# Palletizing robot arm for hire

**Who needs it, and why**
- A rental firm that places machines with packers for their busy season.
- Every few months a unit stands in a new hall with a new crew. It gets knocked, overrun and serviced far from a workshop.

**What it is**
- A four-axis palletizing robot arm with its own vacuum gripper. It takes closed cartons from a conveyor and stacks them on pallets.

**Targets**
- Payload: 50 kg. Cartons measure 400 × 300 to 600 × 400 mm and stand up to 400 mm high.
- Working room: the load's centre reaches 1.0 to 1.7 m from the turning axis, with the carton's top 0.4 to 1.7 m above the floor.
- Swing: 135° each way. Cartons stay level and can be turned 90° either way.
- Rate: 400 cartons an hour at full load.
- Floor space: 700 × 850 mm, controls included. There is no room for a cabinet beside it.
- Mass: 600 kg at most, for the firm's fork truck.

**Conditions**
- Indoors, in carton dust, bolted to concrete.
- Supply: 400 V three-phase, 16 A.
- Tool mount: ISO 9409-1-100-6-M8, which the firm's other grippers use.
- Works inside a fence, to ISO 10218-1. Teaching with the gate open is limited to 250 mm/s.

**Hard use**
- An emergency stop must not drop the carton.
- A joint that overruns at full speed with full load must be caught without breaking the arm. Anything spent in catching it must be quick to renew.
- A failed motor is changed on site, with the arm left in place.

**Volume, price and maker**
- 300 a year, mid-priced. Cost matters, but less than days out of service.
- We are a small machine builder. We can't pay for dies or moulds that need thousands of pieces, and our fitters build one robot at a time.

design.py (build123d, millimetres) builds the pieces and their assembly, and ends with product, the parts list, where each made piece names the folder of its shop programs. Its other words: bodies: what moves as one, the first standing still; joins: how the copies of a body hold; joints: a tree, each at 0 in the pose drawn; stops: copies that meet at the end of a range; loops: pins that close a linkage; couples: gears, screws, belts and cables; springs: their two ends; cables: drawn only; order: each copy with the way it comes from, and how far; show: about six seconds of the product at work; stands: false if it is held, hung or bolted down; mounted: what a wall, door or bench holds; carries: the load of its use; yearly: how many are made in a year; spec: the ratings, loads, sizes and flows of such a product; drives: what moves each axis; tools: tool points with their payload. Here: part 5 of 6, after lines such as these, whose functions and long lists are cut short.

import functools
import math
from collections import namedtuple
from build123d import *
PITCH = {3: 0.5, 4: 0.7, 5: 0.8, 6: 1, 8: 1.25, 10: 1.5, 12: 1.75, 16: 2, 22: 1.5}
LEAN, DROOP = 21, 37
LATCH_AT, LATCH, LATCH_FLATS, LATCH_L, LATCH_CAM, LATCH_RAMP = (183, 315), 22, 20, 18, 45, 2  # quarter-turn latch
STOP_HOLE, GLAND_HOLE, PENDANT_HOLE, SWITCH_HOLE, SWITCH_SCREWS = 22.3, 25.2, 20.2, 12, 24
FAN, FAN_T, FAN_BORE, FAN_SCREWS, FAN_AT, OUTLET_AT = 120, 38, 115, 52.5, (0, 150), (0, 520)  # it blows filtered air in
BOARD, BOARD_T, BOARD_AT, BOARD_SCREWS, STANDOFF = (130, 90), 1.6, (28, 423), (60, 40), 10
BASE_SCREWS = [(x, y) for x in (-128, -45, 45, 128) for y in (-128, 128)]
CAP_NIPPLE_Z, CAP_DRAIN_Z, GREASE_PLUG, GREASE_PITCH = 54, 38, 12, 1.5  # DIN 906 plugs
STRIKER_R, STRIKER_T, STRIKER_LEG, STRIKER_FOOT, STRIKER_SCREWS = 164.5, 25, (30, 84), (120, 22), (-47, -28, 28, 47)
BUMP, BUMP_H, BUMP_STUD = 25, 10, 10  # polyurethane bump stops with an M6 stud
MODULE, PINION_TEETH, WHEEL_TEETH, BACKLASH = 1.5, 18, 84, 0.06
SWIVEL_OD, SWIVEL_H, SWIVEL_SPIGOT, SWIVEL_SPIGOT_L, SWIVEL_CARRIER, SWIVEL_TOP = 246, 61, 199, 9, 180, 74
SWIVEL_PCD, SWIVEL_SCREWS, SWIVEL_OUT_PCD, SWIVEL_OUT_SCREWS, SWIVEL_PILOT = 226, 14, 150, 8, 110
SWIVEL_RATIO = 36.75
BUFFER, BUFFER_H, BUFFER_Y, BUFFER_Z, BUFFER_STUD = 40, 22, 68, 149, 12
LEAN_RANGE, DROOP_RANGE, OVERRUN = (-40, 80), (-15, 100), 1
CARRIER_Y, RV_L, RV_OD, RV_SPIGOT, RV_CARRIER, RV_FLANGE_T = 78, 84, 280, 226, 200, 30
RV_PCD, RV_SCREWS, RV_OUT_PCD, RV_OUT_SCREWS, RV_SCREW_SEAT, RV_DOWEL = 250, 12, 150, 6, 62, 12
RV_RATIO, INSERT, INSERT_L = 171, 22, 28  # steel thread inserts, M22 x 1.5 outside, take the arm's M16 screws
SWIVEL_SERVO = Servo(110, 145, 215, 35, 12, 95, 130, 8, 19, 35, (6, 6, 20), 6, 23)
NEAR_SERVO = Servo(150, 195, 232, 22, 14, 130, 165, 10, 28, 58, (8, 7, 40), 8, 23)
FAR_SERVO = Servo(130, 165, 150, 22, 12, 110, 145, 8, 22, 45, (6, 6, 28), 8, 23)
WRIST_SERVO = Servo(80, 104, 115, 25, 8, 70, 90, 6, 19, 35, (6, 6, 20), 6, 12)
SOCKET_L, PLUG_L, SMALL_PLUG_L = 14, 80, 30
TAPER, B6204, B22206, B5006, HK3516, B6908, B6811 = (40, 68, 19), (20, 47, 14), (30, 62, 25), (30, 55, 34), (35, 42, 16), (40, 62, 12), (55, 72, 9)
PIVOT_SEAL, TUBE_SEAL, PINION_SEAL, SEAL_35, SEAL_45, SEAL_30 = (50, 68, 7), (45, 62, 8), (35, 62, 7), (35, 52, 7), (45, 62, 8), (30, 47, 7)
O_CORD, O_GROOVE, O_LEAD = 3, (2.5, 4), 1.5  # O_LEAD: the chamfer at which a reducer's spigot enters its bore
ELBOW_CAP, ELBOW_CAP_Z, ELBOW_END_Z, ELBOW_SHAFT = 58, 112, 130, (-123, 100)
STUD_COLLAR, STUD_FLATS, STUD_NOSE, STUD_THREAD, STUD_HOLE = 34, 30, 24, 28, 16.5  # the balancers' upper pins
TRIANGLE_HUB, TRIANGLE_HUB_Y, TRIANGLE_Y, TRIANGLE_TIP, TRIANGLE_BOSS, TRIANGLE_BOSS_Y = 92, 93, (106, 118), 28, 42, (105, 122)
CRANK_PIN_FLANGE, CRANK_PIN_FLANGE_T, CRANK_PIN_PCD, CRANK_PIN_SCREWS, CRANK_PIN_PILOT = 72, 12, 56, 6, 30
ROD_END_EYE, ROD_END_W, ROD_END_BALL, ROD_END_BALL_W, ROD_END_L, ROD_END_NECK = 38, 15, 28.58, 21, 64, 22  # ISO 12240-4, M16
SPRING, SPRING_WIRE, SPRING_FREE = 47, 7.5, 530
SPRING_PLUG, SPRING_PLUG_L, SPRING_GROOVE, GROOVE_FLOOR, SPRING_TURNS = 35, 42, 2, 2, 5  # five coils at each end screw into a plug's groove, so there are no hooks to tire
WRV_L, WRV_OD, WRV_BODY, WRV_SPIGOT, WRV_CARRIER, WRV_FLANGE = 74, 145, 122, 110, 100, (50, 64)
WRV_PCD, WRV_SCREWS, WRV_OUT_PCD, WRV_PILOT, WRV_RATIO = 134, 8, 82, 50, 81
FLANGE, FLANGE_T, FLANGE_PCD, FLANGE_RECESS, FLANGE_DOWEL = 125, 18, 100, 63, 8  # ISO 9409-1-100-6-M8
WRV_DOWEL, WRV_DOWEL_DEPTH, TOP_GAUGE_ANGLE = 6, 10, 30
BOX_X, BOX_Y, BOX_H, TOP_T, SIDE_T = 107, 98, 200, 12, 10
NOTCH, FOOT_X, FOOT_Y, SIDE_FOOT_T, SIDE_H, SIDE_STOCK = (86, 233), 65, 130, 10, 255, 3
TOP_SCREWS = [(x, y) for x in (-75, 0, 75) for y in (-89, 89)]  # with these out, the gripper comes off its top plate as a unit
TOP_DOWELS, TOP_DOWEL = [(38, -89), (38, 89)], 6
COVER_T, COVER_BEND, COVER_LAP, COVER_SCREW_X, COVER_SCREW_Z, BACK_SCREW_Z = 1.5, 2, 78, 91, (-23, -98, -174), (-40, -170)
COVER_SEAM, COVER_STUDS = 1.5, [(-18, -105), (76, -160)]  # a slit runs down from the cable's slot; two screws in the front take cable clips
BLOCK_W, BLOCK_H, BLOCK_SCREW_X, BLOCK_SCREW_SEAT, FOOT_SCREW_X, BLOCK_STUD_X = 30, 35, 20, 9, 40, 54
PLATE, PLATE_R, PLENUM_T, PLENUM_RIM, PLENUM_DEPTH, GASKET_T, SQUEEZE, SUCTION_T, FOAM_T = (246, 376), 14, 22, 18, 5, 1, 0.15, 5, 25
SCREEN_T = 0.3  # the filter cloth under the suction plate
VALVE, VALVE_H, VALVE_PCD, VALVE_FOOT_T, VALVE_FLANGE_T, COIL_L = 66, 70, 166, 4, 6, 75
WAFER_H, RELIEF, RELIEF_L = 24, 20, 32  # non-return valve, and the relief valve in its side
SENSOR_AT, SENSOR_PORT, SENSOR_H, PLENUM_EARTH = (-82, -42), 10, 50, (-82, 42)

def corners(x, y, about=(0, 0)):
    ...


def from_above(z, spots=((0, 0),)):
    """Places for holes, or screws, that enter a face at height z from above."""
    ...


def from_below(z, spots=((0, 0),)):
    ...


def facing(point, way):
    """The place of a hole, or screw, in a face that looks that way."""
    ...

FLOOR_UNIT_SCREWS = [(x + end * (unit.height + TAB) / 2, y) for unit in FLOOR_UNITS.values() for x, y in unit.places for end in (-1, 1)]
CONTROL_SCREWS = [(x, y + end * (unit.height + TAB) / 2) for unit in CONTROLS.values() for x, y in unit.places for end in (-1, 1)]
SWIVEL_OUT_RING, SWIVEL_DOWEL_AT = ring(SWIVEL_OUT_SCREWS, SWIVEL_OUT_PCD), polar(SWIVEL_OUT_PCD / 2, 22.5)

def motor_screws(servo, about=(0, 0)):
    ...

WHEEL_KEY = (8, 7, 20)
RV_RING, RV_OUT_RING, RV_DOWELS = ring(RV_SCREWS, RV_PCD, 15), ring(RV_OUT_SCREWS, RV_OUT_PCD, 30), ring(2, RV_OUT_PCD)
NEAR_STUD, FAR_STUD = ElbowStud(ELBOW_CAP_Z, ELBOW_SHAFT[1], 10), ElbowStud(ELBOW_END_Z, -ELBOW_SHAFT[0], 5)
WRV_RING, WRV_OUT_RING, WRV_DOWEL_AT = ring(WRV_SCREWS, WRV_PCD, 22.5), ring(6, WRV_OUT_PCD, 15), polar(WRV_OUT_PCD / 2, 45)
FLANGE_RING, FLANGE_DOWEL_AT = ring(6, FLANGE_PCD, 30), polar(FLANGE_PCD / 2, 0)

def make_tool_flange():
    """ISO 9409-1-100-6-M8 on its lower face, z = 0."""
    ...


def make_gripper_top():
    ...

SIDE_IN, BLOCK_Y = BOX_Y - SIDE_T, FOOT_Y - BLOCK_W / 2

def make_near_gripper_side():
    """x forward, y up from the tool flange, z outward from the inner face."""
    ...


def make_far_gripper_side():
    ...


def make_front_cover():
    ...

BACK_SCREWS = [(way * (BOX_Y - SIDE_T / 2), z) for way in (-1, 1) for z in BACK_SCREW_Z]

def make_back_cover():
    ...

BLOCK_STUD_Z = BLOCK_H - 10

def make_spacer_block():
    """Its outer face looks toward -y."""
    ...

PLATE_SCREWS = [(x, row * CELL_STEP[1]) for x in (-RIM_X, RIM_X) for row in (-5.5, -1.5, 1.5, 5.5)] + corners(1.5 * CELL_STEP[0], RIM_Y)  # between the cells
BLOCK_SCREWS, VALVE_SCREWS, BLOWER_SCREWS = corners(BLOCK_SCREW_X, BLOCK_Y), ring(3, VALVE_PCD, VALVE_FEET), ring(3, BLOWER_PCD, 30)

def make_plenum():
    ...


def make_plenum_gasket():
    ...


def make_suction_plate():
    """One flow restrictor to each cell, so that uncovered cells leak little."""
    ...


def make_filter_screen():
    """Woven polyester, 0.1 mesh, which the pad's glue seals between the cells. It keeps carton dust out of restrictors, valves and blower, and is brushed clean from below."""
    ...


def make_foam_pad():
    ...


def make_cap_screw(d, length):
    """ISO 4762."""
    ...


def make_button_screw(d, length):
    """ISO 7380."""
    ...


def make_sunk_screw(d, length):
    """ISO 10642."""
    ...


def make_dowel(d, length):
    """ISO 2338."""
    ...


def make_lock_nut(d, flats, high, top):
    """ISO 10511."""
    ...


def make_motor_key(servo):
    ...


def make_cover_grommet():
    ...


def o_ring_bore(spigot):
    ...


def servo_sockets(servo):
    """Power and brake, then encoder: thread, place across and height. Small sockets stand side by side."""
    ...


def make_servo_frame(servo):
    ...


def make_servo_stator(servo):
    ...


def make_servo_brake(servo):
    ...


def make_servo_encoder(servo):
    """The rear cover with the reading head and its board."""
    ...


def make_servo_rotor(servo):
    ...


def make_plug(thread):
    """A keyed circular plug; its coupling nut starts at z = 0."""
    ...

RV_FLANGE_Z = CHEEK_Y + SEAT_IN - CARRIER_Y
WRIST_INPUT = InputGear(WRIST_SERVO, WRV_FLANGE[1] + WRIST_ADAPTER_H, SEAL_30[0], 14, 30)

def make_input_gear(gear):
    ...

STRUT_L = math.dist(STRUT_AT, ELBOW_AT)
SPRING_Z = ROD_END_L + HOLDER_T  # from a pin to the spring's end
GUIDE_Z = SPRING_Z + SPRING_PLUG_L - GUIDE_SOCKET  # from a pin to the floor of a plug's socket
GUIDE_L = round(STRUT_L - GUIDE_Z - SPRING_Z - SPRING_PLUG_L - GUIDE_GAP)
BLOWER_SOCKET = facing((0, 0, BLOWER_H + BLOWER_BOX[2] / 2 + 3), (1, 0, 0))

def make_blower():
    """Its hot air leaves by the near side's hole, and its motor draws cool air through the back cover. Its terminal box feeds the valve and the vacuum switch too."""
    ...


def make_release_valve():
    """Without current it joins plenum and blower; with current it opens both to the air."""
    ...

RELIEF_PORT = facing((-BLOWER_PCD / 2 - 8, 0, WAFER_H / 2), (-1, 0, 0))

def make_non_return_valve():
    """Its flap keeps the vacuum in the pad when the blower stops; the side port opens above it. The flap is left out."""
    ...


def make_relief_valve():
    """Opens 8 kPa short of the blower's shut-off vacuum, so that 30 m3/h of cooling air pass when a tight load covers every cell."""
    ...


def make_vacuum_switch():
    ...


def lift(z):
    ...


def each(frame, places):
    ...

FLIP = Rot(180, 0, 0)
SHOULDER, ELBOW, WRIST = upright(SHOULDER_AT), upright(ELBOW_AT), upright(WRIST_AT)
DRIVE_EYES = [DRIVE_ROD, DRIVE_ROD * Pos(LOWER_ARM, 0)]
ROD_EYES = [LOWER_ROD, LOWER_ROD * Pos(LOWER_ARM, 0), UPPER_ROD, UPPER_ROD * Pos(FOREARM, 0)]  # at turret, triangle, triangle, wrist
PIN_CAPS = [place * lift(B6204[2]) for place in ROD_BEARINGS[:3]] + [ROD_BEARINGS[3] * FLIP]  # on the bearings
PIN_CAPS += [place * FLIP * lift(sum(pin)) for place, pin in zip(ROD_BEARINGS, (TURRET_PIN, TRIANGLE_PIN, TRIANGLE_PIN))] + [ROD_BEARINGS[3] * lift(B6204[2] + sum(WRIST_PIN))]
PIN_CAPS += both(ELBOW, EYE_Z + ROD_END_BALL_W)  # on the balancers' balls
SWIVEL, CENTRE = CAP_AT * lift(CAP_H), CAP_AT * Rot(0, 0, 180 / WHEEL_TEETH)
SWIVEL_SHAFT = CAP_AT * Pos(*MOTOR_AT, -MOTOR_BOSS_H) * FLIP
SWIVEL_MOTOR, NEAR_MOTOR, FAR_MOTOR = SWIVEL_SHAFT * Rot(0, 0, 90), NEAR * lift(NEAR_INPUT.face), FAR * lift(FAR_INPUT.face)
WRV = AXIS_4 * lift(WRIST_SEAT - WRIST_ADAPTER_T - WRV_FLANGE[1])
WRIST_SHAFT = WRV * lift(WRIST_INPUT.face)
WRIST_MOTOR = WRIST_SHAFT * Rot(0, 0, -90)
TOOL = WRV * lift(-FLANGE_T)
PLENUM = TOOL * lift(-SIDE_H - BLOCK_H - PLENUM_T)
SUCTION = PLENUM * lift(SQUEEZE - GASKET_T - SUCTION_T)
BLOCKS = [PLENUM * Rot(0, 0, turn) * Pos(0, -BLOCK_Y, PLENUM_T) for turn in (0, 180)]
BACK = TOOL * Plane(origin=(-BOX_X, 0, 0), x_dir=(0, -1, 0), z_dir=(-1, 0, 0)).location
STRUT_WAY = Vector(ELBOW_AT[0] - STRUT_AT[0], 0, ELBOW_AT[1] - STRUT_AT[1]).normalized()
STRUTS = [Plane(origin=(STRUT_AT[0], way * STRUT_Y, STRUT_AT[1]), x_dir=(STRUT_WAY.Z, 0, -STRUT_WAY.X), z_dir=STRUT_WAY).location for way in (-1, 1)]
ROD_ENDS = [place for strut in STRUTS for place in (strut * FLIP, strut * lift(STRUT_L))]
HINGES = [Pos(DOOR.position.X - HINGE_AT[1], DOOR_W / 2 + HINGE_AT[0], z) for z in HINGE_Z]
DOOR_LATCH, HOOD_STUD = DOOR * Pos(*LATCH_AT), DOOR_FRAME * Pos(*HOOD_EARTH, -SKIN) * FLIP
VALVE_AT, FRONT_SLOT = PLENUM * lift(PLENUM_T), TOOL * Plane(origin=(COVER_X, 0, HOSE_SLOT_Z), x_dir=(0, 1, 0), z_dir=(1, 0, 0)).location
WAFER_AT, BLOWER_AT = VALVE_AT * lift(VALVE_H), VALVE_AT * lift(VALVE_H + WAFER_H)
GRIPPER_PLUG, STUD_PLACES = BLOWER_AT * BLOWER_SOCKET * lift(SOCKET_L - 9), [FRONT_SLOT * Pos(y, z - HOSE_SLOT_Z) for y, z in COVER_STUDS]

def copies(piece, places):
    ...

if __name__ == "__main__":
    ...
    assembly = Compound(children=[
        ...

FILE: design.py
        *copies(make_cap_screw(6, 35), each(WRV, from_below(WRV_FLANGE[0], WRV_RING))),  # Wrist ring screw
        WRIST_MOTOR * make_servo_frame(WRIST_SERVO),  # Wrist motor frame-1
        WRIST_MOTOR * make_servo_stator(WRIST_SERVO),  # Wrist motor stator-1
        WRIST_MOTOR * make_servo_brake(WRIST_SERVO),  # Wrist motor brake-1
        WRIST_MOTOR * make_servo_encoder(WRIST_SERVO),  # Wrist motor encoder-1
        WRIST_SHAFT * make_servo_rotor(WRIST_SERVO),  # Wrist motor rotor-1
        WRIST_SHAFT * make_motor_key(WRIST_SERVO),  # Wrist motor key-1
        WRV * make_input_gear(WRIST_INPUT),  # Wrist input gear-1
        WRV * lift(WRIST_INPUT.end) * FLIP * make_cap_screw(6, 45),  # Wrist gear screw-1
        *copies(make_cap_screw(6, 20), each(WRIST_MOTOR, from_above(WRIST_SERVO.flange, motor_screws(WRIST_SERVO)))),  # Wrist motor screw
        TOOL * make_tool_flange(),  # Tool flange-1
        WRV * Pos(*WRV_DOWEL_AT, WRV_DOWEL_DEPTH - 16) * make_dowel(WRV_DOWEL, 16),  # Flange dowel-1
        *copies(make_cap_screw(8, 25), each(TOOL, from_below(9, WRV_OUT_RING))),  # Tool flange screw

        TOOL * make_gripper_top(),  # Gripper top-1
        TOOL * Pos(*FLANGE_DOWEL_AT, -11) * make_dowel(FLANGE_DOWEL, 20),  # Tool dowel-1
        *copies(make_cap_screw(8, 25), each(TOOL, from_below(-TOP_T, FLANGE_RING))),  # Gripper screw
        TOOL * Location(Plane.XZ) * lift(SIDE_IN) * make_near_gripper_side(),  # Near gripper side-1
        TOOL * Location(Plane.XZ) * lift(-SIDE_IN) * make_far_gripper_side(),  # Far gripper side-1
        *copies(make_cap_screw(8, 25), each(TOOL, from_above(0, TOP_SCREWS))),  # Gripper side screw
        *copies(make_dowel(TOP_DOWEL, 20), each(TOOL, from_above(-TOP_T - 8, TOP_DOWELS))),  # Gripper dowel
        TOOL * make_front_cover(),  # Front cover-1
        FRONT_SLOT * make_cover_grommet(),  # Cover grommet-1
        *copies(make_button_screw(4, 10), [place * lift(COVER_T) for place in STUD_PLACES]),  # Cover stud
        *copies(make_lock_nut(4, 7, 3.2, 5), [place * FLIP for place in STUD_PLACES]),  # Cover stud nut
        *copies(make_button_screw(5, 10), [TOOL * facing((COVER_SCREW_X, way * (BOX_Y + COVER_T), z), (0, way, 0)) for way in (-1, 1) for z in COVER_SCREW_Z]),  # Front cover screw
        BACK * make_back_cover(),  # Back cover-1
        *copies(make_button_screw(4, 10), each(BACK, from_above(COVER_T, BACK_SCREWS))),  # Back cover screw
        *copies(make_spacer_block(), BLOCKS),  # Spacer block
        *copies(make_cap_screw(6, 35), each(PLENUM, from_above(PLENUM_T + BLOCK_H - BLOCK_SCREW_SEAT, BLOCK_SCREWS))),  # Spacer block screw
        *copies(make_button_screw(6, 10), [block * facing((x, -BLOCK_W / 2, BLOCK_STUD_Z), (0, -1, 0)) for block in BLOCKS for x in (-BLOCK_STUD_X, BLOCK_STUD_X)]),  # Label screw
        *copies(make_cap_screw(8, 25), each(TOOL, from_above(SIDE_FOOT_T - SIDE_H, corners(FOOT_SCREW_X, BLOCK_Y)))),  # Gripper foot screw
        PLENUM * make_plenum(),  # Plenum-1
        PLENUM * lift(SQUEEZE / 2 - GASKET_T) * make_plenum_gasket(),  # Plenum gasket-1
        SUCTION * make_suction_plate(),  # Suction plate-1
        *copies(make_sunk_screw(5, 16), each(SUCTION, from_below(0, PLATE_SCREWS))),  # Suction plate screw
        SUCTION * lift(-SCREEN_T) * make_filter_screen(),  # Filter screen-1
        SUCTION * lift(-SCREEN_T - FOAM_T) * make_foam_pad(),  # Foam pad-1
        VALVE_AT * make_release_valve(),  # Release valve-1
        *copies(make_cap_screw(6, 12), each(VALVE_AT, from_above(VALVE_FOOT_T, VALVE_SCREWS))),  # Valve screw
        WAFER_AT * make_non_return_valve(),  # Non-return valve-1
        WAFER_AT * RELIEF_PORT * make_relief_valve(),  # Relief valve-1
        BLOWER_AT * make_blower(),  # Blower-1
        GRIPPER_PLUG * make_plug(16),  # Gripper plug-1
        *copies(make_cap_screw(6, 40), each(VALVE_AT, from_below(VALVE_H - VALVE_FLANGE_T, BLOWER_SCREWS))),  # Blower screw
        PLENUM * Pos(*SENSOR_AT, PLENUM_T) * make_vacuum_switch(),  # Vacuum switch-1
    ])


# ================================================================ product
WHITE, GREY, BLACK, BLACKENED = "#e3e5e2 paint", "#c6c8cc paint", "#23262e paint", "blackened steel"
STEEL, S355, C45, ALLOY, SHAFTING, SHEET = "mild steel S235", "structural steel S355", "steel C45", "alloy steel 42CrMo4", "hardened shaft steel", "steel DC01"
AL, AL_SHEET, AL_CAST, GEAR_STEEL, ACETAL = "aluminium 6061-T6", "aluminium 5052-H32", "aluminium A356", "case-hardening steel 16MnCr5", "acetal (POM)"
MADE = {
    "Foot plate": (STEEL, GREY), "Post": (STEEL, GREY), "Deck plate": (STEEL, GREY), "Pedestal shell": (SHEET, GREY), "Pedestal lid": (SHEET, GREY), "Service door": (SHEET, GREY),
    "Control panel": ("galvanised steel DX51D", "zinc steel"), "Brake board": ("FR4", "green plastic"),
    "Base": ("cast iron", BLACK), "Base cap": ("cast iron", BLACK), "Zero post": (C45, WHITE), "Cable tube": (C45, "steel"), "Swivel wheel": (GEAR_STEEL, "steel"), "Swivel pinion": (GEAR_STEEL, "steel"),
    "Turret spacer": (AL, WHITE), "Turret floor": (STEEL, WHITE), "Near cheek": (STEEL, WHITE), "Far cheek": (STEEL, WHITE), "Turret wall": (STEEL, WHITE), "Gusset": (STEEL, WHITE), "Cheek pad": (STEEL, WHITE),
    "Loom clamp": (STEEL, WHITE), "Strut bracket": (C45, BLACKENED), "Near adapter": (AL, "aluminium"), "Far adapter": (AL, "aluminium"),
    "Lower arm": (AL_CAST, WHITE), "Crank": (S355, WHITE), "Striker": (S355, WHITE), "Crank pin": (ALLOY, BLACKENED), "Drive rod": (S355, WHITE), "Tail pin": (ALLOY, BLACKENED), "Stop block": (S355, WHITE), "Tail bush": (C45, BLACKENED),
    "Pin washer": (C45, "brass"), "Lower rod": (S355, WHITE), "Upper rod": (AL, WHITE), "Turret pin": (ALLOY, BLACKENED), "Triangle pin": (ALLOY, BLACKENED), "Wrist pin": (ALLOY, BLACKENED), "Pin cap": (C45, BLACKENED),
    "Forearm": (AL_CAST, WHITE), "Cone spacer": (C45, BLACKENED), "Elbow shaft": (SHAFTING, "ground steel"), "Elbow cap": (C45, BLACKENED), "Elbow sleeve": (C45, BLACKENED), "Elbow end cap": (C45, BLACKENED),
    "Triangle": (AL_CAST, WHITE), "Triangle spacer": (C45, BLACKENED), "Near elbow stud": (ALLOY, BLACKENED),
    "Wrist body": (AL_CAST, WHITE), "Wrist shaft": (SHAFTING, "ground steel"), "Wrist cap": (C45, BLACKENED), "Wrist adapter": (AL, "brass"), "Tool flange": (C45, "brass"),
    "Gripper top": (AL, WHITE), "Near gripper side": (AL_CAST, WHITE), "Far gripper side": (AL_CAST, WHITE), "Front cover": (AL_SHEET, WHITE), "Back cover": (AL_SHEET, WHITE), "Spacer block": (AL, "#b5161c paint"),
    "Plenum": (AL, WHITE), "Plenum gasket": ("rubber NBR", "black rubber"), "Suction plate": (AL_SHEET, "aluminium"), "Foam pad": ("foam", "#0a0a0a plastic"), "Gland plate": ("galvanised steel DX51D", "zinc steel"),
    "Far elbow stud": (ALLOY, BLACKENED), "Lower spring plug": (C45, BLACKENED), "Upper spring plug": (C45, BLACKENED), "Balancer tube": (ACETAL, "black plastic"),
    "Balancer rod": (SHAFTING, "ground steel"), "Tube liner": (ACETAL, "black plastic"), "Hatch cover": (STEEL, BLACK), "Door rail": (SHEET, GREY),
    "Panel lug": (STEEL, GREY), "Motor trap": ("galvanised steel DX51D", "zinc steel"), "Rear wall": (STEEL, WHITE), "Cheek rim": (STEEL, WHITE), "Crank pad": (S355, WHITE), "Filter screen": ("fabric", "#0a0a0a plastic"),
}
# The arm's cap screws are class 12.9. All screws above the deck go in with threadlocker, and the reducers' output faces with liquid gasket.
# The strut screws get only 60 N m, which is what the balls' narrow faces bear.
SCREWS = {  # standard, and how many
    "Lid screw": ("ISO7380 M6x16", 4), "Latch screw": ("ISO7380 M5x8", 1), "Clip screw": ("ISO7380 M6x16", 2), "Switch screw": ("ISO7380 M4x16", 4), "Fan screw": ("ISO7380 M4x25", 8), "Panel screw": ("ISO7380 M6x10", 4),
    "Control screw": ("ISO7380 M4x6", len(CONTROL_SCREWS)), "Board screw": ("ISO7380 M3x6", 4), "Base screw": ("ISO4762 M12x35", len(BASE_SCREWS)), "Base cap screw": ("ISO4762 M10x45", len(BASE_SCREWS)),
    "Gland plate screw": ("ISO7380 M6x12", 4), "Hatch screw": ("ISO7380 M6x12", 4), "Hub screw": ("ISO7380 M5x8", 1), "Trap screw": ("ISO7380 M6x12", 4), "Floor unit screw": ("ISO7380 M4x10", len(FLOOR_UNIT_SCREWS)), "Striker screw": ("ISO4762 M12x35", len(STRIKER_SCREWS)), "Eye hole screw": ("ISO4762 M10x12", 2), "Valve screw": ("ISO4762 M6x12", 3),
    "Zero post screw": ("ISO4762 M10x30", 2), "Swivel ring screw": ("ISO4762 M10x80", SWIVEL_SCREWS), "Swivel pinion screw": ("ISO4762 M6x60", 1), "Swivel motor screw": ("ISO4762 M8x25", 4),
    "Turret screw": ("ISO4762 M12x60", SWIVEL_OUT_SCREWS), "Loom clamp screw": ("ISO4762 M6x12", 4), "Bracket screw": ("ISO4762 M10x25", 4),
    "Arm screw": ("ISO4762 M16x90", RV_OUT_SCREWS), "Crank screw": ("ISO4762 M16x80", RV_OUT_SCREWS), "Near ring screw": ("ISO4762 M10x100", RV_SCREWS), "Far ring screw": ("ISO4762 M10x80", RV_SCREWS),
    "Arm gear screw": ("ISO4762 M8x65", 1), "Arm motor screw": ("ISO4762 M10x30", 4), "Crank gear screw": ("ISO4762 M8x55", 1), "Crank motor screw": ("ISO4762 M8x25", 4),
    "Crank pin screw": ("ISO4762 M8x30", CRANK_PIN_SCREWS), "Pin washer screw": ("ISO7380 M10x25", 1), "Tail screw": ("ISO4762 M10x90", 1), "Pin cap screw": ("ISO10642 M8x20", len(PIN_CAPS)),
    "Cover stud": ("ISO7380 M4x10", len(COVER_STUDS)), "Strut screw": ("ISO4762 M16x65", 2), "Wrist cap screw": ("ISO4762 M10x30", 2), "Wrist ring screw": ("ISO4762 M6x35", WRV_SCREWS),
    "Wrist gear screw": ("ISO4762 M6x45", 1), "Wrist motor screw": ("ISO4762 M6x20", 4), "Tool flange screw": ("ISO4762 M8x25", 6), "Gripper screw": ("ISO4762 M8x25", 6),
    "Gripper side screw": ("ISO4762 M8x25", len(TOP_SCREWS)), "Front cover screw": ("ISO7380 M5x10", 6), "Back cover screw": ("ISO7380 M4x10", 4), "Spacer block screw": ("ISO4762 M6x35", 4),
    "Label screw": ("ISO7380 M6x10", 4), "Gripper foot screw": ("ISO4762 M8x25", 4), "Suction plate screw": ("ISO10642 M5x16", len(PLATE_SCREWS)), "Blower screw": ("ISO4762 M6x40", 3),
}
BRIGHT = ("Near ring screw", "Far ring screw", "Swivel ring screw", "Wrist ring screw", "Front cover screw", "Back cover screw", "Label screw", "Lid screw", "Eye hole screw", "Cover stud")


def names(piece, *numbers):
    """Copies of a piece by their numbers; all of a kind of screw if none is given."""
    return [f"{piece}-{n}" for n in numbers or range(1, SCREWS.get(piece, (0, 1))[1] + 1)]


def first(*pieces):
    return [copy for piece in pieces for copy in names(piece)]


def threads(d, low, high, spots=((0, 0),), male=False, pitch=None):
    return [{"male": male, "d": d, "pitch": pitch or PITCH[d], "from": [x, y, low], "to": [x, y, high]} for x, y in spots]


def bought(name, finish, material, grams, *lists):
    return {"bought": name, "finish": finish, "material": material, "grams": grams} | ({"threads": sum(lists, [])} if lists else {})


def motor_pieces(motor, name, servo, grams):
    sockets = [{"male": True, "d": d, "pitch": 1, "from": [x, -servo.frame / 2 - 3, z], "to": [x, -servo.frame / 2 - SOCKET_L, z]} for d, x, z in servo_sockets(servo)]
    return {f"{motor} motor frame": bought(name, "#0b0b0d paint", "aluminium", 0.235 * grams, sockets), f"{motor} motor stator": bought(name, "copper", "steel", 0.39 * grams),
            f"{motor} motor brake": bought(name, "zinc steel", "steel", 0.14 * grams), f"{motor} motor encoder": bought(name, "#0b0b0d paint", "aluminium", 0.015 * grams),
            f"{motor} motor rotor": bought(name, "ground steel", "steel", 0.22 * grams, threads(servo.end_screw, -servo.shaft_l, 20 - servo.shaft_l)),
            f"{motor} motor key": {"bought": "parallel key DIN6885 A {} x {} x {}".format(*servo.key), "finish": "steel", "material": C45}}


def bearing_pieces(piece, number, size, grams):
    name = "deep groove ball bearing {}-2RS, {} x {} x {}".format(number, *size)
    return {f"{piece} outer": bought(name, "ground steel", "bearing steel 100Cr6", 0.55 * grams), f"{piece} inner": bought(name, "ground steel", "bearing steel 100Cr6", 0.45 * grams)}


def seal_piece(size, grams):
    return bought("rotary shaft seal {} x {} x {}, type A, nbr".format(*size), "black rubber", "rubber NBR", grams)


SWIVEL_REDUCER = "hollow cycloidal reducer size 120C, 36.75 to 1, 1176 N m, with main bearings and centre gear"
SHOULDER_REDUCER = "cycloidal reducer size 160, 171 to 1, 1568 N m, with main bearings and input gear"
WRIST_REDUCER = "cycloidal reducer size 20, 81 to 1, 167 N m, with main bearings and input gear"
ROLLER_BEARING, ROD_END, TAPER_BEARING = "sealed spherical roller bearing 22206-2RS, 30 x 62 x 25, static rating 60 kN", "female rod end M16, right-hand, bore 16, 28.5 kN", "taper roller bearing 32008, 40 x 68 x 19"
STOP, GLAND, PENDANT, SWITCH = "latching mushroom emergency stop for a 22 mm hole, two NC contacts, 24 V 3 A", "dome-top cable gland M25 for a 16 mm mains cable", "circular connector 20 mm, 19 pins, keyed, for the pendant with its stop button and enabling switch", "door-mounted main switch, three poles, 400 V 32 A, lockable"
SELECTOR, RELEASE = "key selector for a 22 mm hole, off and four ways, 24 V 3 A", "shrouded hold-to-run push button for a 22 mm hole, NO contact, 24 V 3 A"
MODE, GUARD = "key mode selector for a 22 mm hole, automatic and teach, key free in both, two contacts each way, 24 V 3 A", "circular connector 20 mm, 12 pins, keyed, for gate switch, reset button and conveyor"
TWIN_BEARING = "sealed double-row cylindrical roller bearing NNF 5006, 30 x 55 x 34, with two circlip grooves, static rating 65 kN"
DOOR_HINGE, DOOR_LOCK = "weld-on teardrop hinge 12 x 60, 30 kg a pair", "quarter-turn cabinet latch M22, square insert 7, cranked cam 45, with spring washer and end stops"
PIECES = {
    **{name: {"folder": name.lower().replace(" ", "_"), "material": material, "finish": finish} for name, (material, finish) in MADE.items()},
    **{name: {"bought": standard, "finish": "zinc steel" if name in BRIGHT else BLACKENED} for name, (standard, _) in SCREWS.items()},
    "Cover stud nut": {"bought": "ISO10511 M4"}, "Clip nut": {"bought": "ISO7040 M6"}, "Earth nut": {"bought": "ISO4032 M6"}, "Earth stud": bought("earthing stud M6 with nut and ring terminal", "brass", "brass", 11, threads(6, 0, -10, male=True)), "Strut nut": {"bought": "ISO7040 M16", "finish": "brass"},
    "Hood earth stud": bought("weld-on earthing stud M6 with nut and ring terminal", "copper", "steel", 8), "Hood hinge": bought(DOOR_HINGE, GREY, STEEL, 38), "Door hinge": bought(DOOR_HINGE, GREY, STEEL, 54),
    "Latch barrel": bought(DOOR_LOCK, "chrome", "zinc", 53, threads(LATCH, 0, -LATCH_L, male=True, pitch=1.5)), "Latch nut": bought(DOOR_LOCK, "zinc steel", "steel", 11, threads(LATCH, 0, 6, pitch=1.5)),
    "Latch insert": bought(DOOR_LOCK, "chrome", "zinc", 22, threads(5, -LATCH_L - 3, 7 - LATCH_L)), "Latch cam": bought(DOOR_LOCK, "zinc steel", "steel", 29),
    "Toothed washer": bought("toothed lock washer DIN 6797 A 6.4", "zinc steel", "spring steel", 0.3),
    "Base dowel": {"bought": "ISO2338 10x26"}, "Turret dowel": {"bought": "ISO2338 10x45"}, "Flange dowel": {"bought": "ISO2338 6x16"}, "Tool dowel": {"bought": "ISO2338 8x20"}, "Gripper dowel": {"bought": "ISO2338 6x20"},
    "Carrier dowel": bought("hardened pull dowel ISO 8735, 12 x 40, with an M6 thread", "ground steel", "steel", 33, threads(6, 40, 28)),
    "Thread insert": bought("key-locking steel thread insert M16, M22 x 1.5 outside, 28 long", "zinc steel", "steel", 38, threads(16, INSERT_L, 0), threads(INSERT, 0, INSERT_L, male=True)),
    "Cap shim": bought("shim ring 50 x 62 x 1, steel, DIN 988", "steel", "steel", 8.3),
    "Brake selector": bought(SELECTOR, "black plastic", "PA6", 70, threads(22, 0, -13, male=True, pitch=1.5)), "Brake selector nut": bought(SELECTOR, "grey plastic", "PA6", 4, threads(22, 0, 6, pitch=1.5)),
    "Mode selector": bought(MODE, "black plastic", "PA6", 70, threads(22, 0, -13, male=True, pitch=1.5)), "Mode selector nut": bought(MODE, "grey plastic", "PA6", 4, threads(22, 0, 6, pitch=1.5)),
    "Guard socket": bought(GUARD, "chrome", "zinc", 35, threads(20, 0, -16, male=True, pitch=1)), "Guard socket nut": bought(GUARD, "chrome", "brass", 5, threads(20, 0, 4, pitch=1)),
    "Release button": bought(RELEASE, "#27408b plastic", "PA6", 35, threads(22, 0, -13, male=True, pitch=1.5)), "Release button nut": bought(RELEASE, "grey plastic", "PA6", 4, threads(22, 0, 6, pitch=1.5)),
    "Filter grille": bought("louvred filter grille 150 x 150 for a 120 fan, with mat and seal, IP54", "light grey plastic", "ABS", 110), "Port plug": bought("snap-in sealing plug for a 40 mm hole in 2 mm sheet", "#c6c8cc plastic", "TPE", 3),
    "Door seal": bought("self-adhesive closed-cell EPDM foam strip 15 x 5", "#0a0a0a plastic", "foam", 22), "Foot seal": bought("self-adhesive closed-cell EPDM foam strip 9 x 4.5", "#0a0a0a plastic", "foam", 13),
    "Lid seal": bought("self-adhesive closed-cell EPDM foam strip 3 x 4", "#0a0a0a plastic", "foam", 2),
    **{f"{name} O-ring": {"bought": f"ORING {o_ring_bore(spigot):g}x{O_CORD}"} for name, spigot in (("Swivel", SWIVEL_SPIGOT), ("Shoulder", RV_SPIGOT), ("Wrist", WRV_SPIGOT))},
    "Standoff": bought("hexagon standoff M3 x 10, male-female", "brass", "brass", 2, threads(3, 0, -5, male=True), threads(3, STANDOFF, STANDOFF - 7)),
    "Stop button": bought(STOP, "red plastic", "PA6", 56, threads(22, 0, -13, male=True, pitch=1.5)), "Stop button nut": bought(STOP, "grey plastic", "PA6", 4, threads(22, 0, 6, pitch=1.5)),
    "Mains gland": bought(GLAND, "light grey plastic", "PA6", 19, threads(25, 0, -10, male=True, pitch=1.5)), "Gland nut": bought(GLAND, "light grey plastic", "PA6", 3, threads(25, 0, 6, pitch=1.5)),
    "Pendant socket": bought(PENDANT, "chrome", "zinc", 35, threads(20, 0, -16, male=True, pitch=1)), "Pendant socket nut": bought(PENDANT, "chrome", "brass", 5, threads(20, 0, 4, pitch=1)),
    "Main switch knob": bought(SWITCH, "#d9b300 plastic", "ABS", 36), "Main switch": bought(SWITCH, "black plastic", "PA6", 172, threads(4, 0, -12, corners(SWITCH_SCREWS, SWITCH_SCREWS))),
    "Fan": bought("axial fan 120 x 120 x 38, 24 V 7 W, 185 m3/h, with M4 inserts", "black plastic", "PBT-GF30", 305, threads(4, 0, -12, corners(FAN_SCREWS, FAN_SCREWS))),
    "Main drive": bought("servo drive 400 V 3 kW, 12 A, 30 A peak, EtherCAT, safe torque off, encoder battery", "#3a3d42 plastic", "aluminium", 2700),
    "Wrist drive": bought("servo drive 400 V 1 kW, 3.5 A, 11 A peak, EtherCAT, safe torque off, encoder battery", "#3a3d42 plastic", "aluminium", 1300),
    "Motion controller": bought("four-axis palletizing motion controller 24 V 15 W, EtherCAT, 16 in, 16 out", "#2b4a78 plastic", "ABS", 600),
    "Safety relay": bought("configurable safety relay 24 V 4 W, two-channel inputs for stop, gate, enabling switch and mode, 3 instant and 4 off-delayed NO contacts 6 A, 0.1 to 3 s, monitored reset", "#d9b300 plastic", "PA6", 400),
    "Power supply": bought("enclosed power supply 230 V to 24 V 240 W, 10 A, fused, with fixing tabs", "aluminium", "aluminium", 1000),
    "Breaker": bought("circuit breaker 400 V C16, 3 poles, with neutral and earth terminals", "light grey plastic", "PA6", 400),
    "Blower breaker": bought("residual-current circuit breaker 230 V C10, 30 mA, pole and neutral", "light grey plastic", "PA6", 130),
    "Gripper terminals": bought("terminal block, 8 ways with earth, 400 V 16 A", "light grey plastic", "PA6", 110),
    "Mains filter": bought("three-phase mains filter 400 V 25 A", "zinc steel", "steel", 900),
    "Contactor": bought("contactor 400 V 25 A, 3 poles, coil 24 V, mirror contact", "light grey plastic", "PA6", 500),
    "Braking resistor": bought("braking resistor 50 ohm 300 W in an aluminium case, with thermal switch", "aluminium", "aluminium", 550),
    **motor_pieces("Swivel", "AC servo motor 110 frame, 400 V 1.8 kW, 6 N m, 3000 rpm, with 24 V brake and absolute encoder", SWIVEL_SERVO, 8500),
    **motor_pieces("Arm", "AC servo motor 150 frame, 400 V 3 kW, 15 N m, 3000 rpm at most, with 24 V brake and absolute encoder", NEAR_SERVO, 17000),
    **motor_pieces("Crank", "AC servo motor 130 frame, 400 V 1.8 kW, 11.5 N m, 3000 rpm at most, with 24 V brake and absolute encoder", FAR_SERVO, 9500),
    **motor_pieces("Wrist", "AC servo motor 80 frame, 400 V 750 W, 2.4 N m, 3000 rpm, with 24 V brake and absolute encoder", WRIST_SERVO, 3000),
    "Power plug": bought("keyed motor plug M23, 6 pins, 630 V 30 A", "black plastic", "zinc", 130, threads(23, 0, 9, pitch=1)),
    "Wrist power plug": bought("keyed right-angle motor plug M12, 6 pins, 630 V 12 A", "black plastic", "zinc", 35, threads(12, 0, 9, pitch=1)),
    "Wrist encoder plug": bought("keyed right-angle encoder plug M12, 8 pins", "chrome", "zinc", 32, threads(12, 0, 9, pitch=1)),
    "Gripper plug": bought("keyed hybrid plug M16, 3 pins 250 V 16 A and 5 signal pins", "black plastic", "zinc", 55, threads(16, 0, 9, pitch=1)),
    "Encoder plug": bought("keyed encoder plug M12, 8 pins", "chrome", "zinc", 30, threads(12, 0, 9, pitch=1)),
    "Swivel reducer case": bought(SWIVEL_REDUCER, "brass", "steel", 9500), "Centre gear": bought(SWIVEL_REDUCER, "ground steel", "steel", 1200),
    "Swivel reducer carrier": bought(SWIVEL_REDUCER, "ground steel", "steel", 10000, threads(12, SWIVEL_TOP, SWIVEL_TOP - 26, SWIVEL_OUT_RING)),
    "Shoulder reducer case": bought(SHOULDER_REDUCER, WHITE, "steel", 10400, threads(10, RV_FLANGE_Z, RV_FLANGE_Z - RV_FLANGE_T, RV_RING)), "Shoulder reducer carrier": bought(SHOULDER_REDUCER, "brass", "steel", 15500),
    "Arm input gear": bought(SHOULDER_REDUCER, "ground steel", "steel", 600), "Crank input gear": bought(SHOULDER_REDUCER, "ground steel", "steel", 320),
    "Wrist reducer case": bought(WRIST_REDUCER, "brass", "steel", 2000), "Wrist input gear": bought(WRIST_REDUCER, "ground steel", "steel", 160),
    "Wrist reducer carrier": bought(WRIST_REDUCER, "brass", "steel", 2700, threads(8, 0, 20, WRV_OUT_RING)),
    "Wheel key": {"bought": "parallel key DIN6885 A {} x {} x {}".format(*WHEEL_KEY), "finish": "steel", "material": C45},
    **bearing_pieces("Centre bearing", 6811, B6811, 83), **bearing_pieces("Bearing 6908", 6908, B6908, 112), **bearing_pieces("Bearing 6204", 6204, B6204, 106),
    "Bearing 32008 cup": bought(TAPER_BEARING, "ground steel", "bearing steel 100Cr6", 89), "Bearing 32008 cone": bought(TAPER_BEARING, "ground steel", "bearing steel 100Cr6", 181),
    "Bearing 22206 outer": bought(ROLLER_BEARING, "ground steel", "bearing steel 100Cr6", 140), "Bearing 22206 inner": bought(ROLLER_BEARING, "ground steel", "bearing steel 100Cr6", 200),
    "Bearing 5006 outer": bought(TWIN_BEARING, "ground steel", "bearing steel 100Cr6", 130), "Bearing 5006 inner": bought(TWIN_BEARING, "ground steel", "bearing steel 100Cr6", 200),
    "Pinion bearing": bought("drawn cup needle roller bearing HK 3516, 35 x 42 x 16", "ground steel", "bearing steel 100Cr6", 36),
    "Circlip 55": bought("shaft circlip DIN 471 55 x 2, groove 52 x 2.15", BLACKENED, "spring steel", 11) | {"flexible": True},
    "Pinion seal": seal_piece(PINION_SEAL, 24), "Seal 30": seal_piece(SEAL_30, 12), "Seal 35": seal_piece(SEAL_35, 14), "Seal 45": seal_piece(SEAL_45, 19), "Tube seal": seal_piece(TUBE_SEAL, 20), "Pivot seal": seal_piece(PIVOT_SEAL, 20),
    "Circlip 47": bought("bore circlip DIN 472 47 x 1.75, groove 49.5 x 1.85", BLACKENED, "spring steel", 7) | {"flexible": True},
    "Circlip 62": bought("bore circlip DIN 472 62 x 2, groove 65 x 2.15", BLACKENED, "spring steel", 13) | {"flexible": True},
    "Grease nipple": bought("straight cone-head grease nipple with M6 thread", "zinc steel", "steel", 3, threads(6, 0, -5.5, male=True)),
    "Grease plug": bought("taper screw plug DIN906 M12x1.5, steel, hexagon socket 6", BLACKENED, STEEL, 6.9, threads(GREASE_PLUG, 0, -10, male=True, pitch=GREASE_PITCH)),
    "Cheek grommet": bought("split flanged rubber grommet 54 x 25, grips a 40 mm loom", "black rubber", "rubber NBR", 38),
    "P-clip": bought("rubber-lined loom clip for 22 mm, with a long foot for one M6 screw", "zinc steel", "steel", 16),
    "Loom grip": bought("split rubber cable entry for a 48 mm hole in 3 mm plate, with sealing inserts for up to seven cables, IP54", "black rubber", "rubber NBR", 18),
    "Cover grommet": bought("split rubber grommet for a 24 x 40 cut-out in 1.5 mm sheet, grips a 12 mm cable", "black rubber", "rubber NBR", 6),
    "Buffer": bought("polyurethane stop buffer 40 x 22 with an M8 x 12 stud", "#d8c48e plastic", "TPU", 55, threads(8, 0, -BUFFER_STUD, male=True)),
    "End buffer": bought("polyurethane stop buffer 50 x 50 with an M10 x 12 stud, 95 Shore A, 330 J at 22 mm and 30 kN", "#d8c48e plastic", "TPU", 160, threads(10, 0, -BUFFER_STUD, male=True)),
    "Bump stop": bought("polyurethane bump stop 25 x 10 with an M6 x 10 stud", "#d8c48e plastic", "TPU", 12, threads(6, 0, -BUMP_STUD, male=True)),

    "Rod end": bought(ROD_END, "zinc steel", "steel", 157, threads(16, -ROD_END_L, 28 - ROD_END_L)), "Rod end ball": bought(ROD_END, "chrome", "bearing steel 100Cr6", 53),
    "Balancer spring": bought(f"close-wound extension spring without loops, {SPRING_WIRE} x {SPRING} x {SPRING_FREE} free, 8.7 N/mm, EN 10270-1 DH, shot-peened", "black paint", "spring steel", 3040),
    "Boot": bought("corrugated rubber dust boot 49 x 59 x 530", "black rubber", "rubber CR", 210),
    "Lower loom tie": bought("cable tie 9 x 300", "black plastic", "PA6", 4) | {"flexible": True}, "Upper loom tie": bought("cable tie 9 x 300, black", "black plastic", "PA6", 4) | {"flexible": True},
    "Hose tie": bought("cable tie 9 x 160", "black plastic", "PA6", 2) | {"flexible": True},
    "Blower": bought("brushless three-stage bypass vacuum blower 230 V 1200 W, 38 kPa shut, 150 m3/h open, with tangential outlet tube 32, screened cooling-air inlet tube 40, thermal cut-out and terminal box", "#55585c paint", "aluminium", 3000, threads(6, 0, 13, BLOWER_SCREWS),
                     [{"male": True, "d": 16, "pitch": 1, "from": list(BLOWER_SOCKET.position), "to": list((BLOWER_SOCKET * lift(SOCKET_L)).position)}]),
    "Non-return valve": bought("wafer non-return flap valve DN40 for vacuum, with face seals and an M20 x 1.5 side port", "aluminium", "aluminium", 560,
                               [{"male": False, "d": RELIEF, "pitch": 1.5, "from": list(RELIEF_PORT.position), "to": list((RELIEF_PORT * lift(-14)).position)}]),
    "Relief valve": bought("vacuum relief valve M20 x 1.5, set to 30 kPa at 30 m3/h, with sealing ring", "brass", "brass", 90, threads(RELIEF, 0, -12, male=True, pitch=1.5)),
    "Release valve": bought("flanged vacuum changeover solenoid valve DN40, normally open, 24 V 18 W, with a face seal in each flange", "#55585c paint", "aluminium", 900),
    "Vacuum switch": bought("vacuum switch M10 x 1, 24 V, 0 to -100 kPa, with sealing ring", "grey plastic", "PA6", 40, threads(SENSOR_PORT, 0, -8, male=True, pitch=1)),
}
PIECES["Elbow shaft"]["threads"] = [thread for end in ELBOW_SHAFT for thread in threads(16, end, end - math.copysign(STUD_THREAD + 9, end))]
for side, stud in (("Near", NEAR_STUD), ("Far", FAR_STUD)):
    PIECES[f"{side} elbow stud"]["threads"] = threads(16, stud.shaft_end - STUD_THREAD, stud.shaft_end + 2, male=True)


def stator(motor):
    return first(*[f"{motor} motor {part}" for part in ("frame", "stator", "brake", "encoder")])


def rotor(motor, *more):
    return first(f"{motor} motor rotor", f"{motor} motor key", *more)


BODIES = {
    "pedestal": first("Foot plate"),
    "door": first("Service door", "Latch barrel", "Latch nut", "Stop button", "Stop button nut", "Brake selector", "Brake selector nut", "Release button", "Release button nut", "Pendant socket", "Pendant socket nut", "Fan", "Fan screw")
    + first("Mode selector", "Mode selector nut", "Guard socket", "Guard socket nut", "Door seal", "P-clip", "Clip nut") + names("Filter grille", 1, 2) + names("Clip screw", 1) + names("Door hinge", 1, 2) + names("Toothed washer", 2) + names("Earth stud", 2) + names("Earth nut", 2),
    "latch": first("Latch insert", "Latch cam", "Latch screw"),
    "swivel rotor": rotor("Swivel", "Swivel pinion", "Swivel pinion screw"),
    "centre gear": first("Centre gear", "Wheel key", "Swivel wheel", "Centre bearing inner"),
    "turret": first("Turret floor", "Swivel reducer carrier", "Turret spacer", "Tube seal", "Turret dowel", "Turret screw", "Near cheek", "Far cheek", "Turret wall", "Rear wall", "Loom clamp screw", "Bracket screw", "Eye hole screw", "Near adapter", "Far adapter",
                    "Seal 45", "Near ring screw", "Far ring screw", "Arm motor screw", "Crank motor screw", "Turret pin", "Bearing 6204 inner", "Strut screw", "Seal 35", "Striker", "Striker screw")
    + [copy for piece in ("Buffer", "Cheek rim", "Cheek pad", "Cheek grommet", "Loom clamp", "Strut bracket", "Shoulder reducer case", "Shoulder O-ring", "Strut nut", "Bump stop") for copy in names(piece, 1, 2)]
    + names("Gusset", 1, 2, 3, 4) + names("End buffer", 1, 2, 3, 4) + names("Stop block", 1, 2, 3) + stator("Arm") + stator("Crank") + names("Power plug", 2, 3) + names("Encoder plug", 2, 3)
    + names("Pin cap", 1, 5) + names("Pin cap screw", 1, 5) + names("Rod end ball", 1, 3) + names("Grease plug", 2, 3, 4, 5, 8),
    "arm rotor": rotor("Arm", "Arm input gear", "Arm gear screw"),
    "crank rotor": rotor("Crank", "Crank input gear", "Crank gear screw"),
    "lower arm": first("Lower arm", "Shoulder reducer carrier", "Arm screw", "Elbow shaft", "Elbow cap", "Elbow sleeve", "Elbow end cap", "Triangle spacer", "Cone spacer", "Near elbow stud", "Far elbow stud")
    + names("Carrier dowel", 1, 2) + names("Bearing 32008 cone", 1, 2) + names("Bearing 6908 inner", 1, 2) + names("Rod end ball", 2, 4)
    + names("Thread insert", 1, 2, 3, 4, 5, 6) + first("Hub screw") + names("Bump stop", 3, 4) + names("Cap shim", 1, 2) + names("Pin cap", 9, 10) + names("Pin cap screw", 9, 10),
    "crank": first("Crank", "Crank screw", "Crank pin", "Crank pin screw", "Bearing 5006 inner", "Pin washer") + names("Crank pad", 1, 2) + names("Pin washer screw", 1) + names("Shoulder reducer carrier", 2) + names("Carrier dowel", 3, 4),
    "drive rod": first("Drive rod", "Bearing 5006 outer", "Bearing 22206 outer", "Circlip 62") + names("Circlip 55", 1, 2),
    "forearm": first("Forearm", "Tail pin", "Tail bush", "Tail screw") + names("Bearing 32008 cup", 1, 2, 3, 4) + names("Pivot seal", 1, 2, 3, 4) + first("Bearing 22206 inner") + names("Pin washer", 2),
    "triangle": first("Triangle") + names("Bearing 6908 outer", 1, 2) + names("Triangle pin", 1, 2) + names("Bearing 6204 inner", 2, 3) + names("Pin cap", 2, 3, 6, 7) + names("Pin cap screw", 2, 3, 6, 7),
    "lower rod": first("Lower rod") + names("Bearing 6204 outer", 1, 2) + names("Circlip 47", 1, 2) + names("Lower loom tie", 1, 2, 3),
    "upper rod": first("Upper rod") + names("Bearing 6204 outer", 3, 4) + names("Circlip 47", 3, 4) + names("Upper loom tie", 1, 2, 3),
    "wrist": first("Wrist body", "Wrist shaft", "Wrist cap screw", "Wrist pin", "Wrist adapter", "Seal 30", "Wrist reducer case", "Wrist O-ring", "Wrist ring screw", "Wrist motor screw", "Wrist power plug", "Wrist encoder plug", "Hose tie") + stator("Wrist")
    + names("Wrist cap", 1, 2) + names("Bearing 32008 cone", 3, 4) + names("Cone spacer", 2) + names("Bearing 6204 inner", 4) + names("Pin cap", 4, 8) + names("Pin cap screw", 4, 8) + names("Cap shim", 3, 4) + names("Grease plug", 6, 7),
    "wrist rotor": rotor("Wrist", "Wrist input gear", "Wrist gear screw"),
    "gripper": first("Tool flange", "Wrist reducer carrier", "Tool flange screw", "Gripper top", "Tool dowel", "Gripper screw", "Near gripper side", "Far gripper side", "Gripper side screw", "Front cover", "Front cover screw",
                     "Back cover", "Back cover screw", "Spacer block screw", "Label screw", "Gripper foot screw", "Plenum", "Plenum gasket", "Suction plate", "Suction plate screw", "Filter screen", "Foam pad", "Blower", "Blower screw",
                     "Release valve", "Valve screw", "Vacuum switch", "Cover grommet", "Flange dowel", "Non-return valve", "Relief valve", "Gripper plug", "Cover stud")
    + names("Gripper dowel", 1, 2) + names("Cover stud nut", 1, 2) + names("Spacer block", 1, 2) + names("Toothed washer", 4) + names("Earth stud", 4),
    **{f"{side} balancer tube": names("Balancer tube", n) + names("Lower spring plug", n) + names("Balancer spring", n) + names("Rod end", 2 * n - 1) for n, side in ((1, "near"), (2, "far"))},
    **{f"{side} balancer rod": names("Balancer rod", n) + names("Rod end", 2 * n) + names("Upper spring plug", n) + names("Boot", n) for n, side in ((1, "near"), (2, "far"))},
}

WELDS = [(f"Post-{n}", plate) for n in (1, 2, 3, 4) for plate in ("Foot plate-1", "Deck plate-1")] + [("Pedestal lid-1", "Pedestal shell-1")]  # MAG fillets; the lid TIG, ground flush
WELDS += [("Hood earth stud-1", "Pedestal shell-1")] + [(f"{half} hinge-{n}", sheet) for half, sheet in (("Hood", "Pedestal shell-1"), ("Door", "Service door-1")) for n in (1, 2)]
WELDS += [(plate, "Turret floor-1") for plate in first("Near cheek", "Far cheek", "Turret wall", "Rear wall") + names("Gusset", 1, 2, 3, 4)]
WELDS += [(wall, cheek) for wall in first("Turret wall", "Rear wall") for cheek in first("Near cheek", "Far cheek")]
WELDS += [(plate, "Far cheek-1") for plate in names("Gusset", 1, 2) + names("Cheek pad", 2) + names("Cheek rim", 2)] + [(plate, "Near cheek-1") for plate in names("Gusset", 3, 4) + first("Cheek pad", "Cheek rim")]
WELDS += [(f"Stop block-{n}", f"{side} cheek-1") for n, side in ((1, "Near"), (2, "Near"), (3, "Far"))] + [("Door rail-1", "Pedestal shell-1"), ("Door rail-2", "Pedestal lid-1")]
WELDS += list(zip(names("Panel lug", 1, 2, 3, 4), names("Post", 1, 1, 4, 4))) + [(pad, "Crank-1") for pad in names("Crank pad", 1, 2)]
PRESSED = [(dowel, "Base-1") for dowel in names("Base dowel", 1, 2, 3, 4)] + [("Swivel wheel-1", "Centre gear-1"), ("Cheek grommet-1", "Near cheek-1"), ("Cheek grommet-2", "Far cheek-1")]
PRESSED += [("Cable tube-1", "Base cap-1"), ("Flange dowel-1", "Wrist reducer carrier-1"), ("Tail bush-1", "Forearm-1"), ("Turret dowel-1", "Turret floor-1"), ("Tool dowel-1", "Tool flange-1"), ("Pinion seal-1", "Base cap-1"), ("Seal 35-1", "Far adapter-1"),
            ("Seal 45-1", "Near adapter-1"), ("Seal 30-1", "Wrist adapter-1"), ("Tube seal-1", "Turret spacer-1"), ("Centre bearing inner-1", "Centre gear-1"),
            ("Pinion bearing-1", "Base cap-1"), ("Bearing 6908 outer-1", "Triangle-1"), ("Bearing 6908 outer-2", "Triangle-1"), ("Tube liner-1", "Base cap-1"), ("Tube liner-2", "Cable tube-1")]
PRESSED += [(f"{piece}-{n}", f"{end} spring plug-{n}") for piece, end in (("Boot", "Upper"), ("Balancer rod", "Upper"), ("Balancer tube", "Lower")) for n in (1, 2)]
PRESSED += [(f"Carrier dowel-{n}", f"Shoulder reducer carrier-{(n + 1) // 2}") for n in (1, 2, 3, 4)] + [(f"{piece}-{n}", "Forearm-1") for piece in ("Bearing 32008 cup", "Pivot seal") for n in (1, 2, 3, 4)]
PRESSED += [(cap, "Lower arm-1") for cap in first("Elbow cap", "Elbow sleeve")] + [(f"{piece}-{n}", holder) for piece, holder in (("Wrist cap", "Wrist body-1"), ("Gripper dowel", "Gripper top-1")) for n in (1, 2)]
PRESSED += [(f"Bearing {number} outer-1", "Drive rod-1") for number in (5006, 22206)] + [(f"Bearing 6204 outer-{n}", "Lower rod-1" if n < 3 else "Upper rod-1") for n in (1, 2, 3, 4)]
JOINS = [[*pair, "weld"] for pair in WELDS] + [[*pair, "press"] for pair in PRESSED] + [["Filter screen-1", "Suction plate-1", "glue"], ["Foam pad-1", "Filter screen-1", "glue"], ["Hose tie-1", "Wrist pin-1", "tie"], ["Cover grommet-1", "Front cover-1", "snap"]]
JOINS += [[grip, "Gland plate-1", "snap"] for grip in names("Loom grip", 1, 2)] + [[plug, "Pedestal lid-1", "snap"] for plug in names("Port plug", 1, 2, 3, 4)]
JOINS += [[f"{strip} seal-1", f"{piece}-1", "glue"] for strip, piece in (("Door", "Service door"), ("Foot", "Foot plate"), ("Lid", "Base"))]
JOINS += [[f"{rod} loom tie-{n}", f"{rod} rod-1", "tie"] for rod in ("Lower", "Upper") for n in (1, 2, 3)]

X, Y, Z = Vector(1, 0, 0), Vector(0, 1, 0), Vector(0, 0, 1)


def xyz(place, *local):
    return [round(v, 3) for v in (place * Pos(*local) if local else place).position]


def hinge(name, on, moves, place, axis, span=None):
    return {"name": name, "type": "hinge", "on": on, "moves": moves, "at": xyz(place), "axis": list(axis)} | ({"range": span} if span else {})


STRUT_TRAVEL = [round(GUIDE_Z + GUIDE_L + SPRING_PLUG_L + SPRING_Z - STRUT_L, 2), 210]  # the lower arm's buffer ends the stroke outward
# The controller also keeps forearm and lower arm 35 to 145 degrees apart; the ranges of axes 2 and 3 are listed as if each were free
JOINTS = [
    hinge("axis 1", "pedestal", "turret", SWIVEL, Z, [-160, 160]),
    hinge("axis 2", "turret", "lower arm", SHOULDER, Y, [end - LEAN for end in LEAN_RANGE]),
    hinge("axis 3", "turret", "crank", SHOULDER, Y, [end - DROOP for end in DROOP_RANGE]),
    hinge("elbow", "lower arm", "forearm", ELBOW, Y),
    hinge("wrist pivot", "forearm", "wrist", WRIST, Y),
    hinge("axis 4", "wrist", "gripper", WRV, Z, [-180, 180]),
    hinge("crank pin", "crank", "drive rod", DRIVE_EYES[0], Y),
    hinge("triangle pivot", "lower arm", "triangle", ELBOW * lift(-TRIANGLE_Y[0]), Y),
    hinge("lower rod pin", "turret", "lower rod", ROD_EYES[0], Y),
    hinge("upper rod pin", "triangle", "upper rod", ROD_EYES[2], Y),
    hinge("centre gear", "pedestal", "centre gear", CENTRE, Z),
    hinge("swivel rotor", "pedestal", "swivel rotor", SWIVEL_SHAFT, Z),
    hinge("arm rotor", "turret", "arm rotor", NEAR_MOTOR, Y),
    hinge("crank rotor", "turret", "crank rotor", FAR_MOTOR, Y),
    hinge("wrist rotor", "wrist", "wrist rotor", WRIST_SHAFT, Z),
    *[hinge(f"{side} balancer pin", "turret", f"{side} balancer tube", strut, Y) for side, strut in zip(("near", "far"), STRUTS)],
    *[hinge(f"{side} balancer stroke", f"{side} balancer tube", f"{side} balancer rod", strut * lift(STRUT_L / 2), STRUT_WAY, STRUT_TRAVEL) | {"type": "slide"} for side, strut in zip(("near", "far"), STRUTS)],
    hinge("door", "pedestal", "door", HINGES[0], -Z, [0, 205]) | {"after": {"door latch": 90}, "holds_by": "hand", "lifts_off": True},
    hinge("door latch", "door", "latch", DOOR_LATCH, X, [0, 90]) | {"holds_by": ["Latch insert-1", "Latch barrel-1"]},
]
LOOPS = [{"between": pair, "at": xyz(place), "axis": list(Y)} for pair, place in (
    (["drive rod", "forearm"], DRIVE_EYES[1]), (["lower rod", "triangle"], ROD_EYES[1]), (["upper rod", "wrist"], ROD_EYES[3]), (["near balancer rod", "lower arm"], ROD_ENDS[1]), (["far balancer rod", "lower arm"], ROD_ENDS[3]))]
COUPLES = [
    {"follows": "centre gear", "drive": "axis 1", "ratio": -SWIVEL_RATIO, "between": ["Centre gear-1", "Swivel reducer carrier-1"], "unit": True},
    {"follows": "swivel rotor", "drive": "centre gear", "ratio": -WHEEL_TEETH / PINION_TEETH, "between": ["Swivel pinion-1", "Swivel wheel-1"]},
    {"follows": "arm rotor", "drive": "axis 2", "ratio": RV_RATIO, "between": ["Arm input gear-1", "Shoulder reducer carrier-1"], "unit": True},
    {"follows": "crank rotor", "drive": "axis 3", "ratio": RV_RATIO, "between": ["Crank input gear-1", "Shoulder reducer carrier-2"], "unit": True},
    {"follows": "wrist rotor", "drive": "axis 4", "ratio": WRV_RATIO, "between": ["Wrist input gear-1", "Wrist reducer carrier-1"], "unit": True},
]
# Rated: the motor's torque times the ratio at 80% efficiency, or the reducer's rating if that is less. Peak: likewise, with three times that torque; the crank motor's drive is capped at half of that, to spare the crank's plate. Speed: at 3000 rpm.
# Weight and payload ask at most 1070 N m of axis 2, of which the balancers take 700, and 880 N m of axis 3.
DRIVES = [{"joint": f"axis {n}", "by": first(f"{motor} motor stator", f"{motor} motor rotor"), "rated": rated, "peak": peak, "speed": speed, "brake": True}
          for n, motor, rated, peak, speed in ((1, "Swivel", 820, 2450, 105), (2, "Arm", 1568, 3920, 105), (3, "Crank", 1560, 1960, 105), (4, "Wrist", 155, 412, 220))]


def put(what, way=None, travel=0):
    return {"put": what} | ({"from": list(way), "travel": travel} if way else {})


def carried(what, *moves):
    return {"put": what, "path": [list(move) for move in moves]}


def built(name, steps, way=None, travel=0, path=None):
    """A group that is built aside and then put in."""
    return [{"group": name, "steps": steps}, carried([f"@{name}"], *path) if path else put([f"@{name}"], way, travel)]


def fitted_on(places, numbers, *pieces):
    """Each copy comes along the axis of its own place."""
    return [put(names(piece, n), Plane(places[n - 1]).z_dir, 30) for n in numbers for piece in pieces]


def bearing(piece, *numbers):
    return [f"{piece} {part}-{n}" for n in numbers for part in (("cup", "cone") if "32008" in piece else ("outer", "inner"))]


def motor_set(motor, gear, screw, shaft_way, key_way):
    return [put(stator(motor) + first(f"{motor} motor rotor")), put(first(f"{motor} motor key"), key_way, 20), put(first(gear), shaft_way, 70), put(first(screw), shaft_way, 70)]


def level_rod(rod, pins, eyes):
    steps = [put(first(rod))]
    for n in eyes:
        steps += [put(bearing("Bearing 6204", n), -Y, 30), put(names("Circlip 47", n), -Y, 20)]
    for n, pin in zip(eyes, pins):
        side = Y if pin.startswith("Wrist") else -Y
        steps += [put([pin], -side, 30), put(names("Pin cap", n), side, 20), put(names("Pin cap screw", n), side, 30)]
    return steps


def shoulder_drive(motor, side, n, way, seal):
    return [*built(f"{side.lower()} adapter", [put(first(f"{side} adapter")), put([seal], way, 30), put(names("Grease plug", 2 * n - 2, 2 * n - 1), way, 20)], way, 40), put(names(f"{side} ring screw"), way, 110),
            *built(f"{motor.lower()} motor", motor_set(motor, f"{motor} input gear", f"{motor} gear screw", -way, -X * way.Y), way, 130), put(names(f"{motor} motor screw"), way, 260),
            put(names("Power plug", n) + names("Encoder plug", n), -Z, 20)]


def balancer(n, way):
    """It goes on the elbow's stud, and swings down to its bracket."""
    steps = [put(names("Lower spring plug", n)), put(names("Balancer tube", n), STRUT_WAY, 30), put(names("Balancer spring", n), STRUT_WAY, 520), put(names("Boot", n), STRUT_WAY, 560),
             *built(f"balancer rod {n}", [put(names("Upper spring plug", n)), put(names("Balancer rod", n), -STRUT_WAY, 30)], STRUT_WAY, 520),
             put(names("Rod end", 2 * n) + names("Rod end ball", 2 * n), STRUT_WAY, 40), put(names("Rod end", 2 * n - 1) + names("Rod end ball", 2 * n - 1), -STRUT_WAY, 40)]
    group, fitted = built(f"balancer {n}", steps, way, 200)
    return [group, fitted | {"turn": {"at": xyz(ELBOW), "axis": list(Y), "angle": 6}}, put(names("Strut screw", n), way, 80), put(names("Strut nut", n), -way, 25),
            put(names("Pin cap", 8 + n), way, 20), put(names("Pin cap screw", 8 + n), way, 30)]


def shimmed(cap, n, way, travel):
    return built(f"shimmed cap {n}", [put([cap]), put(names("Cap shim", n), -way, 60)], way, travel)
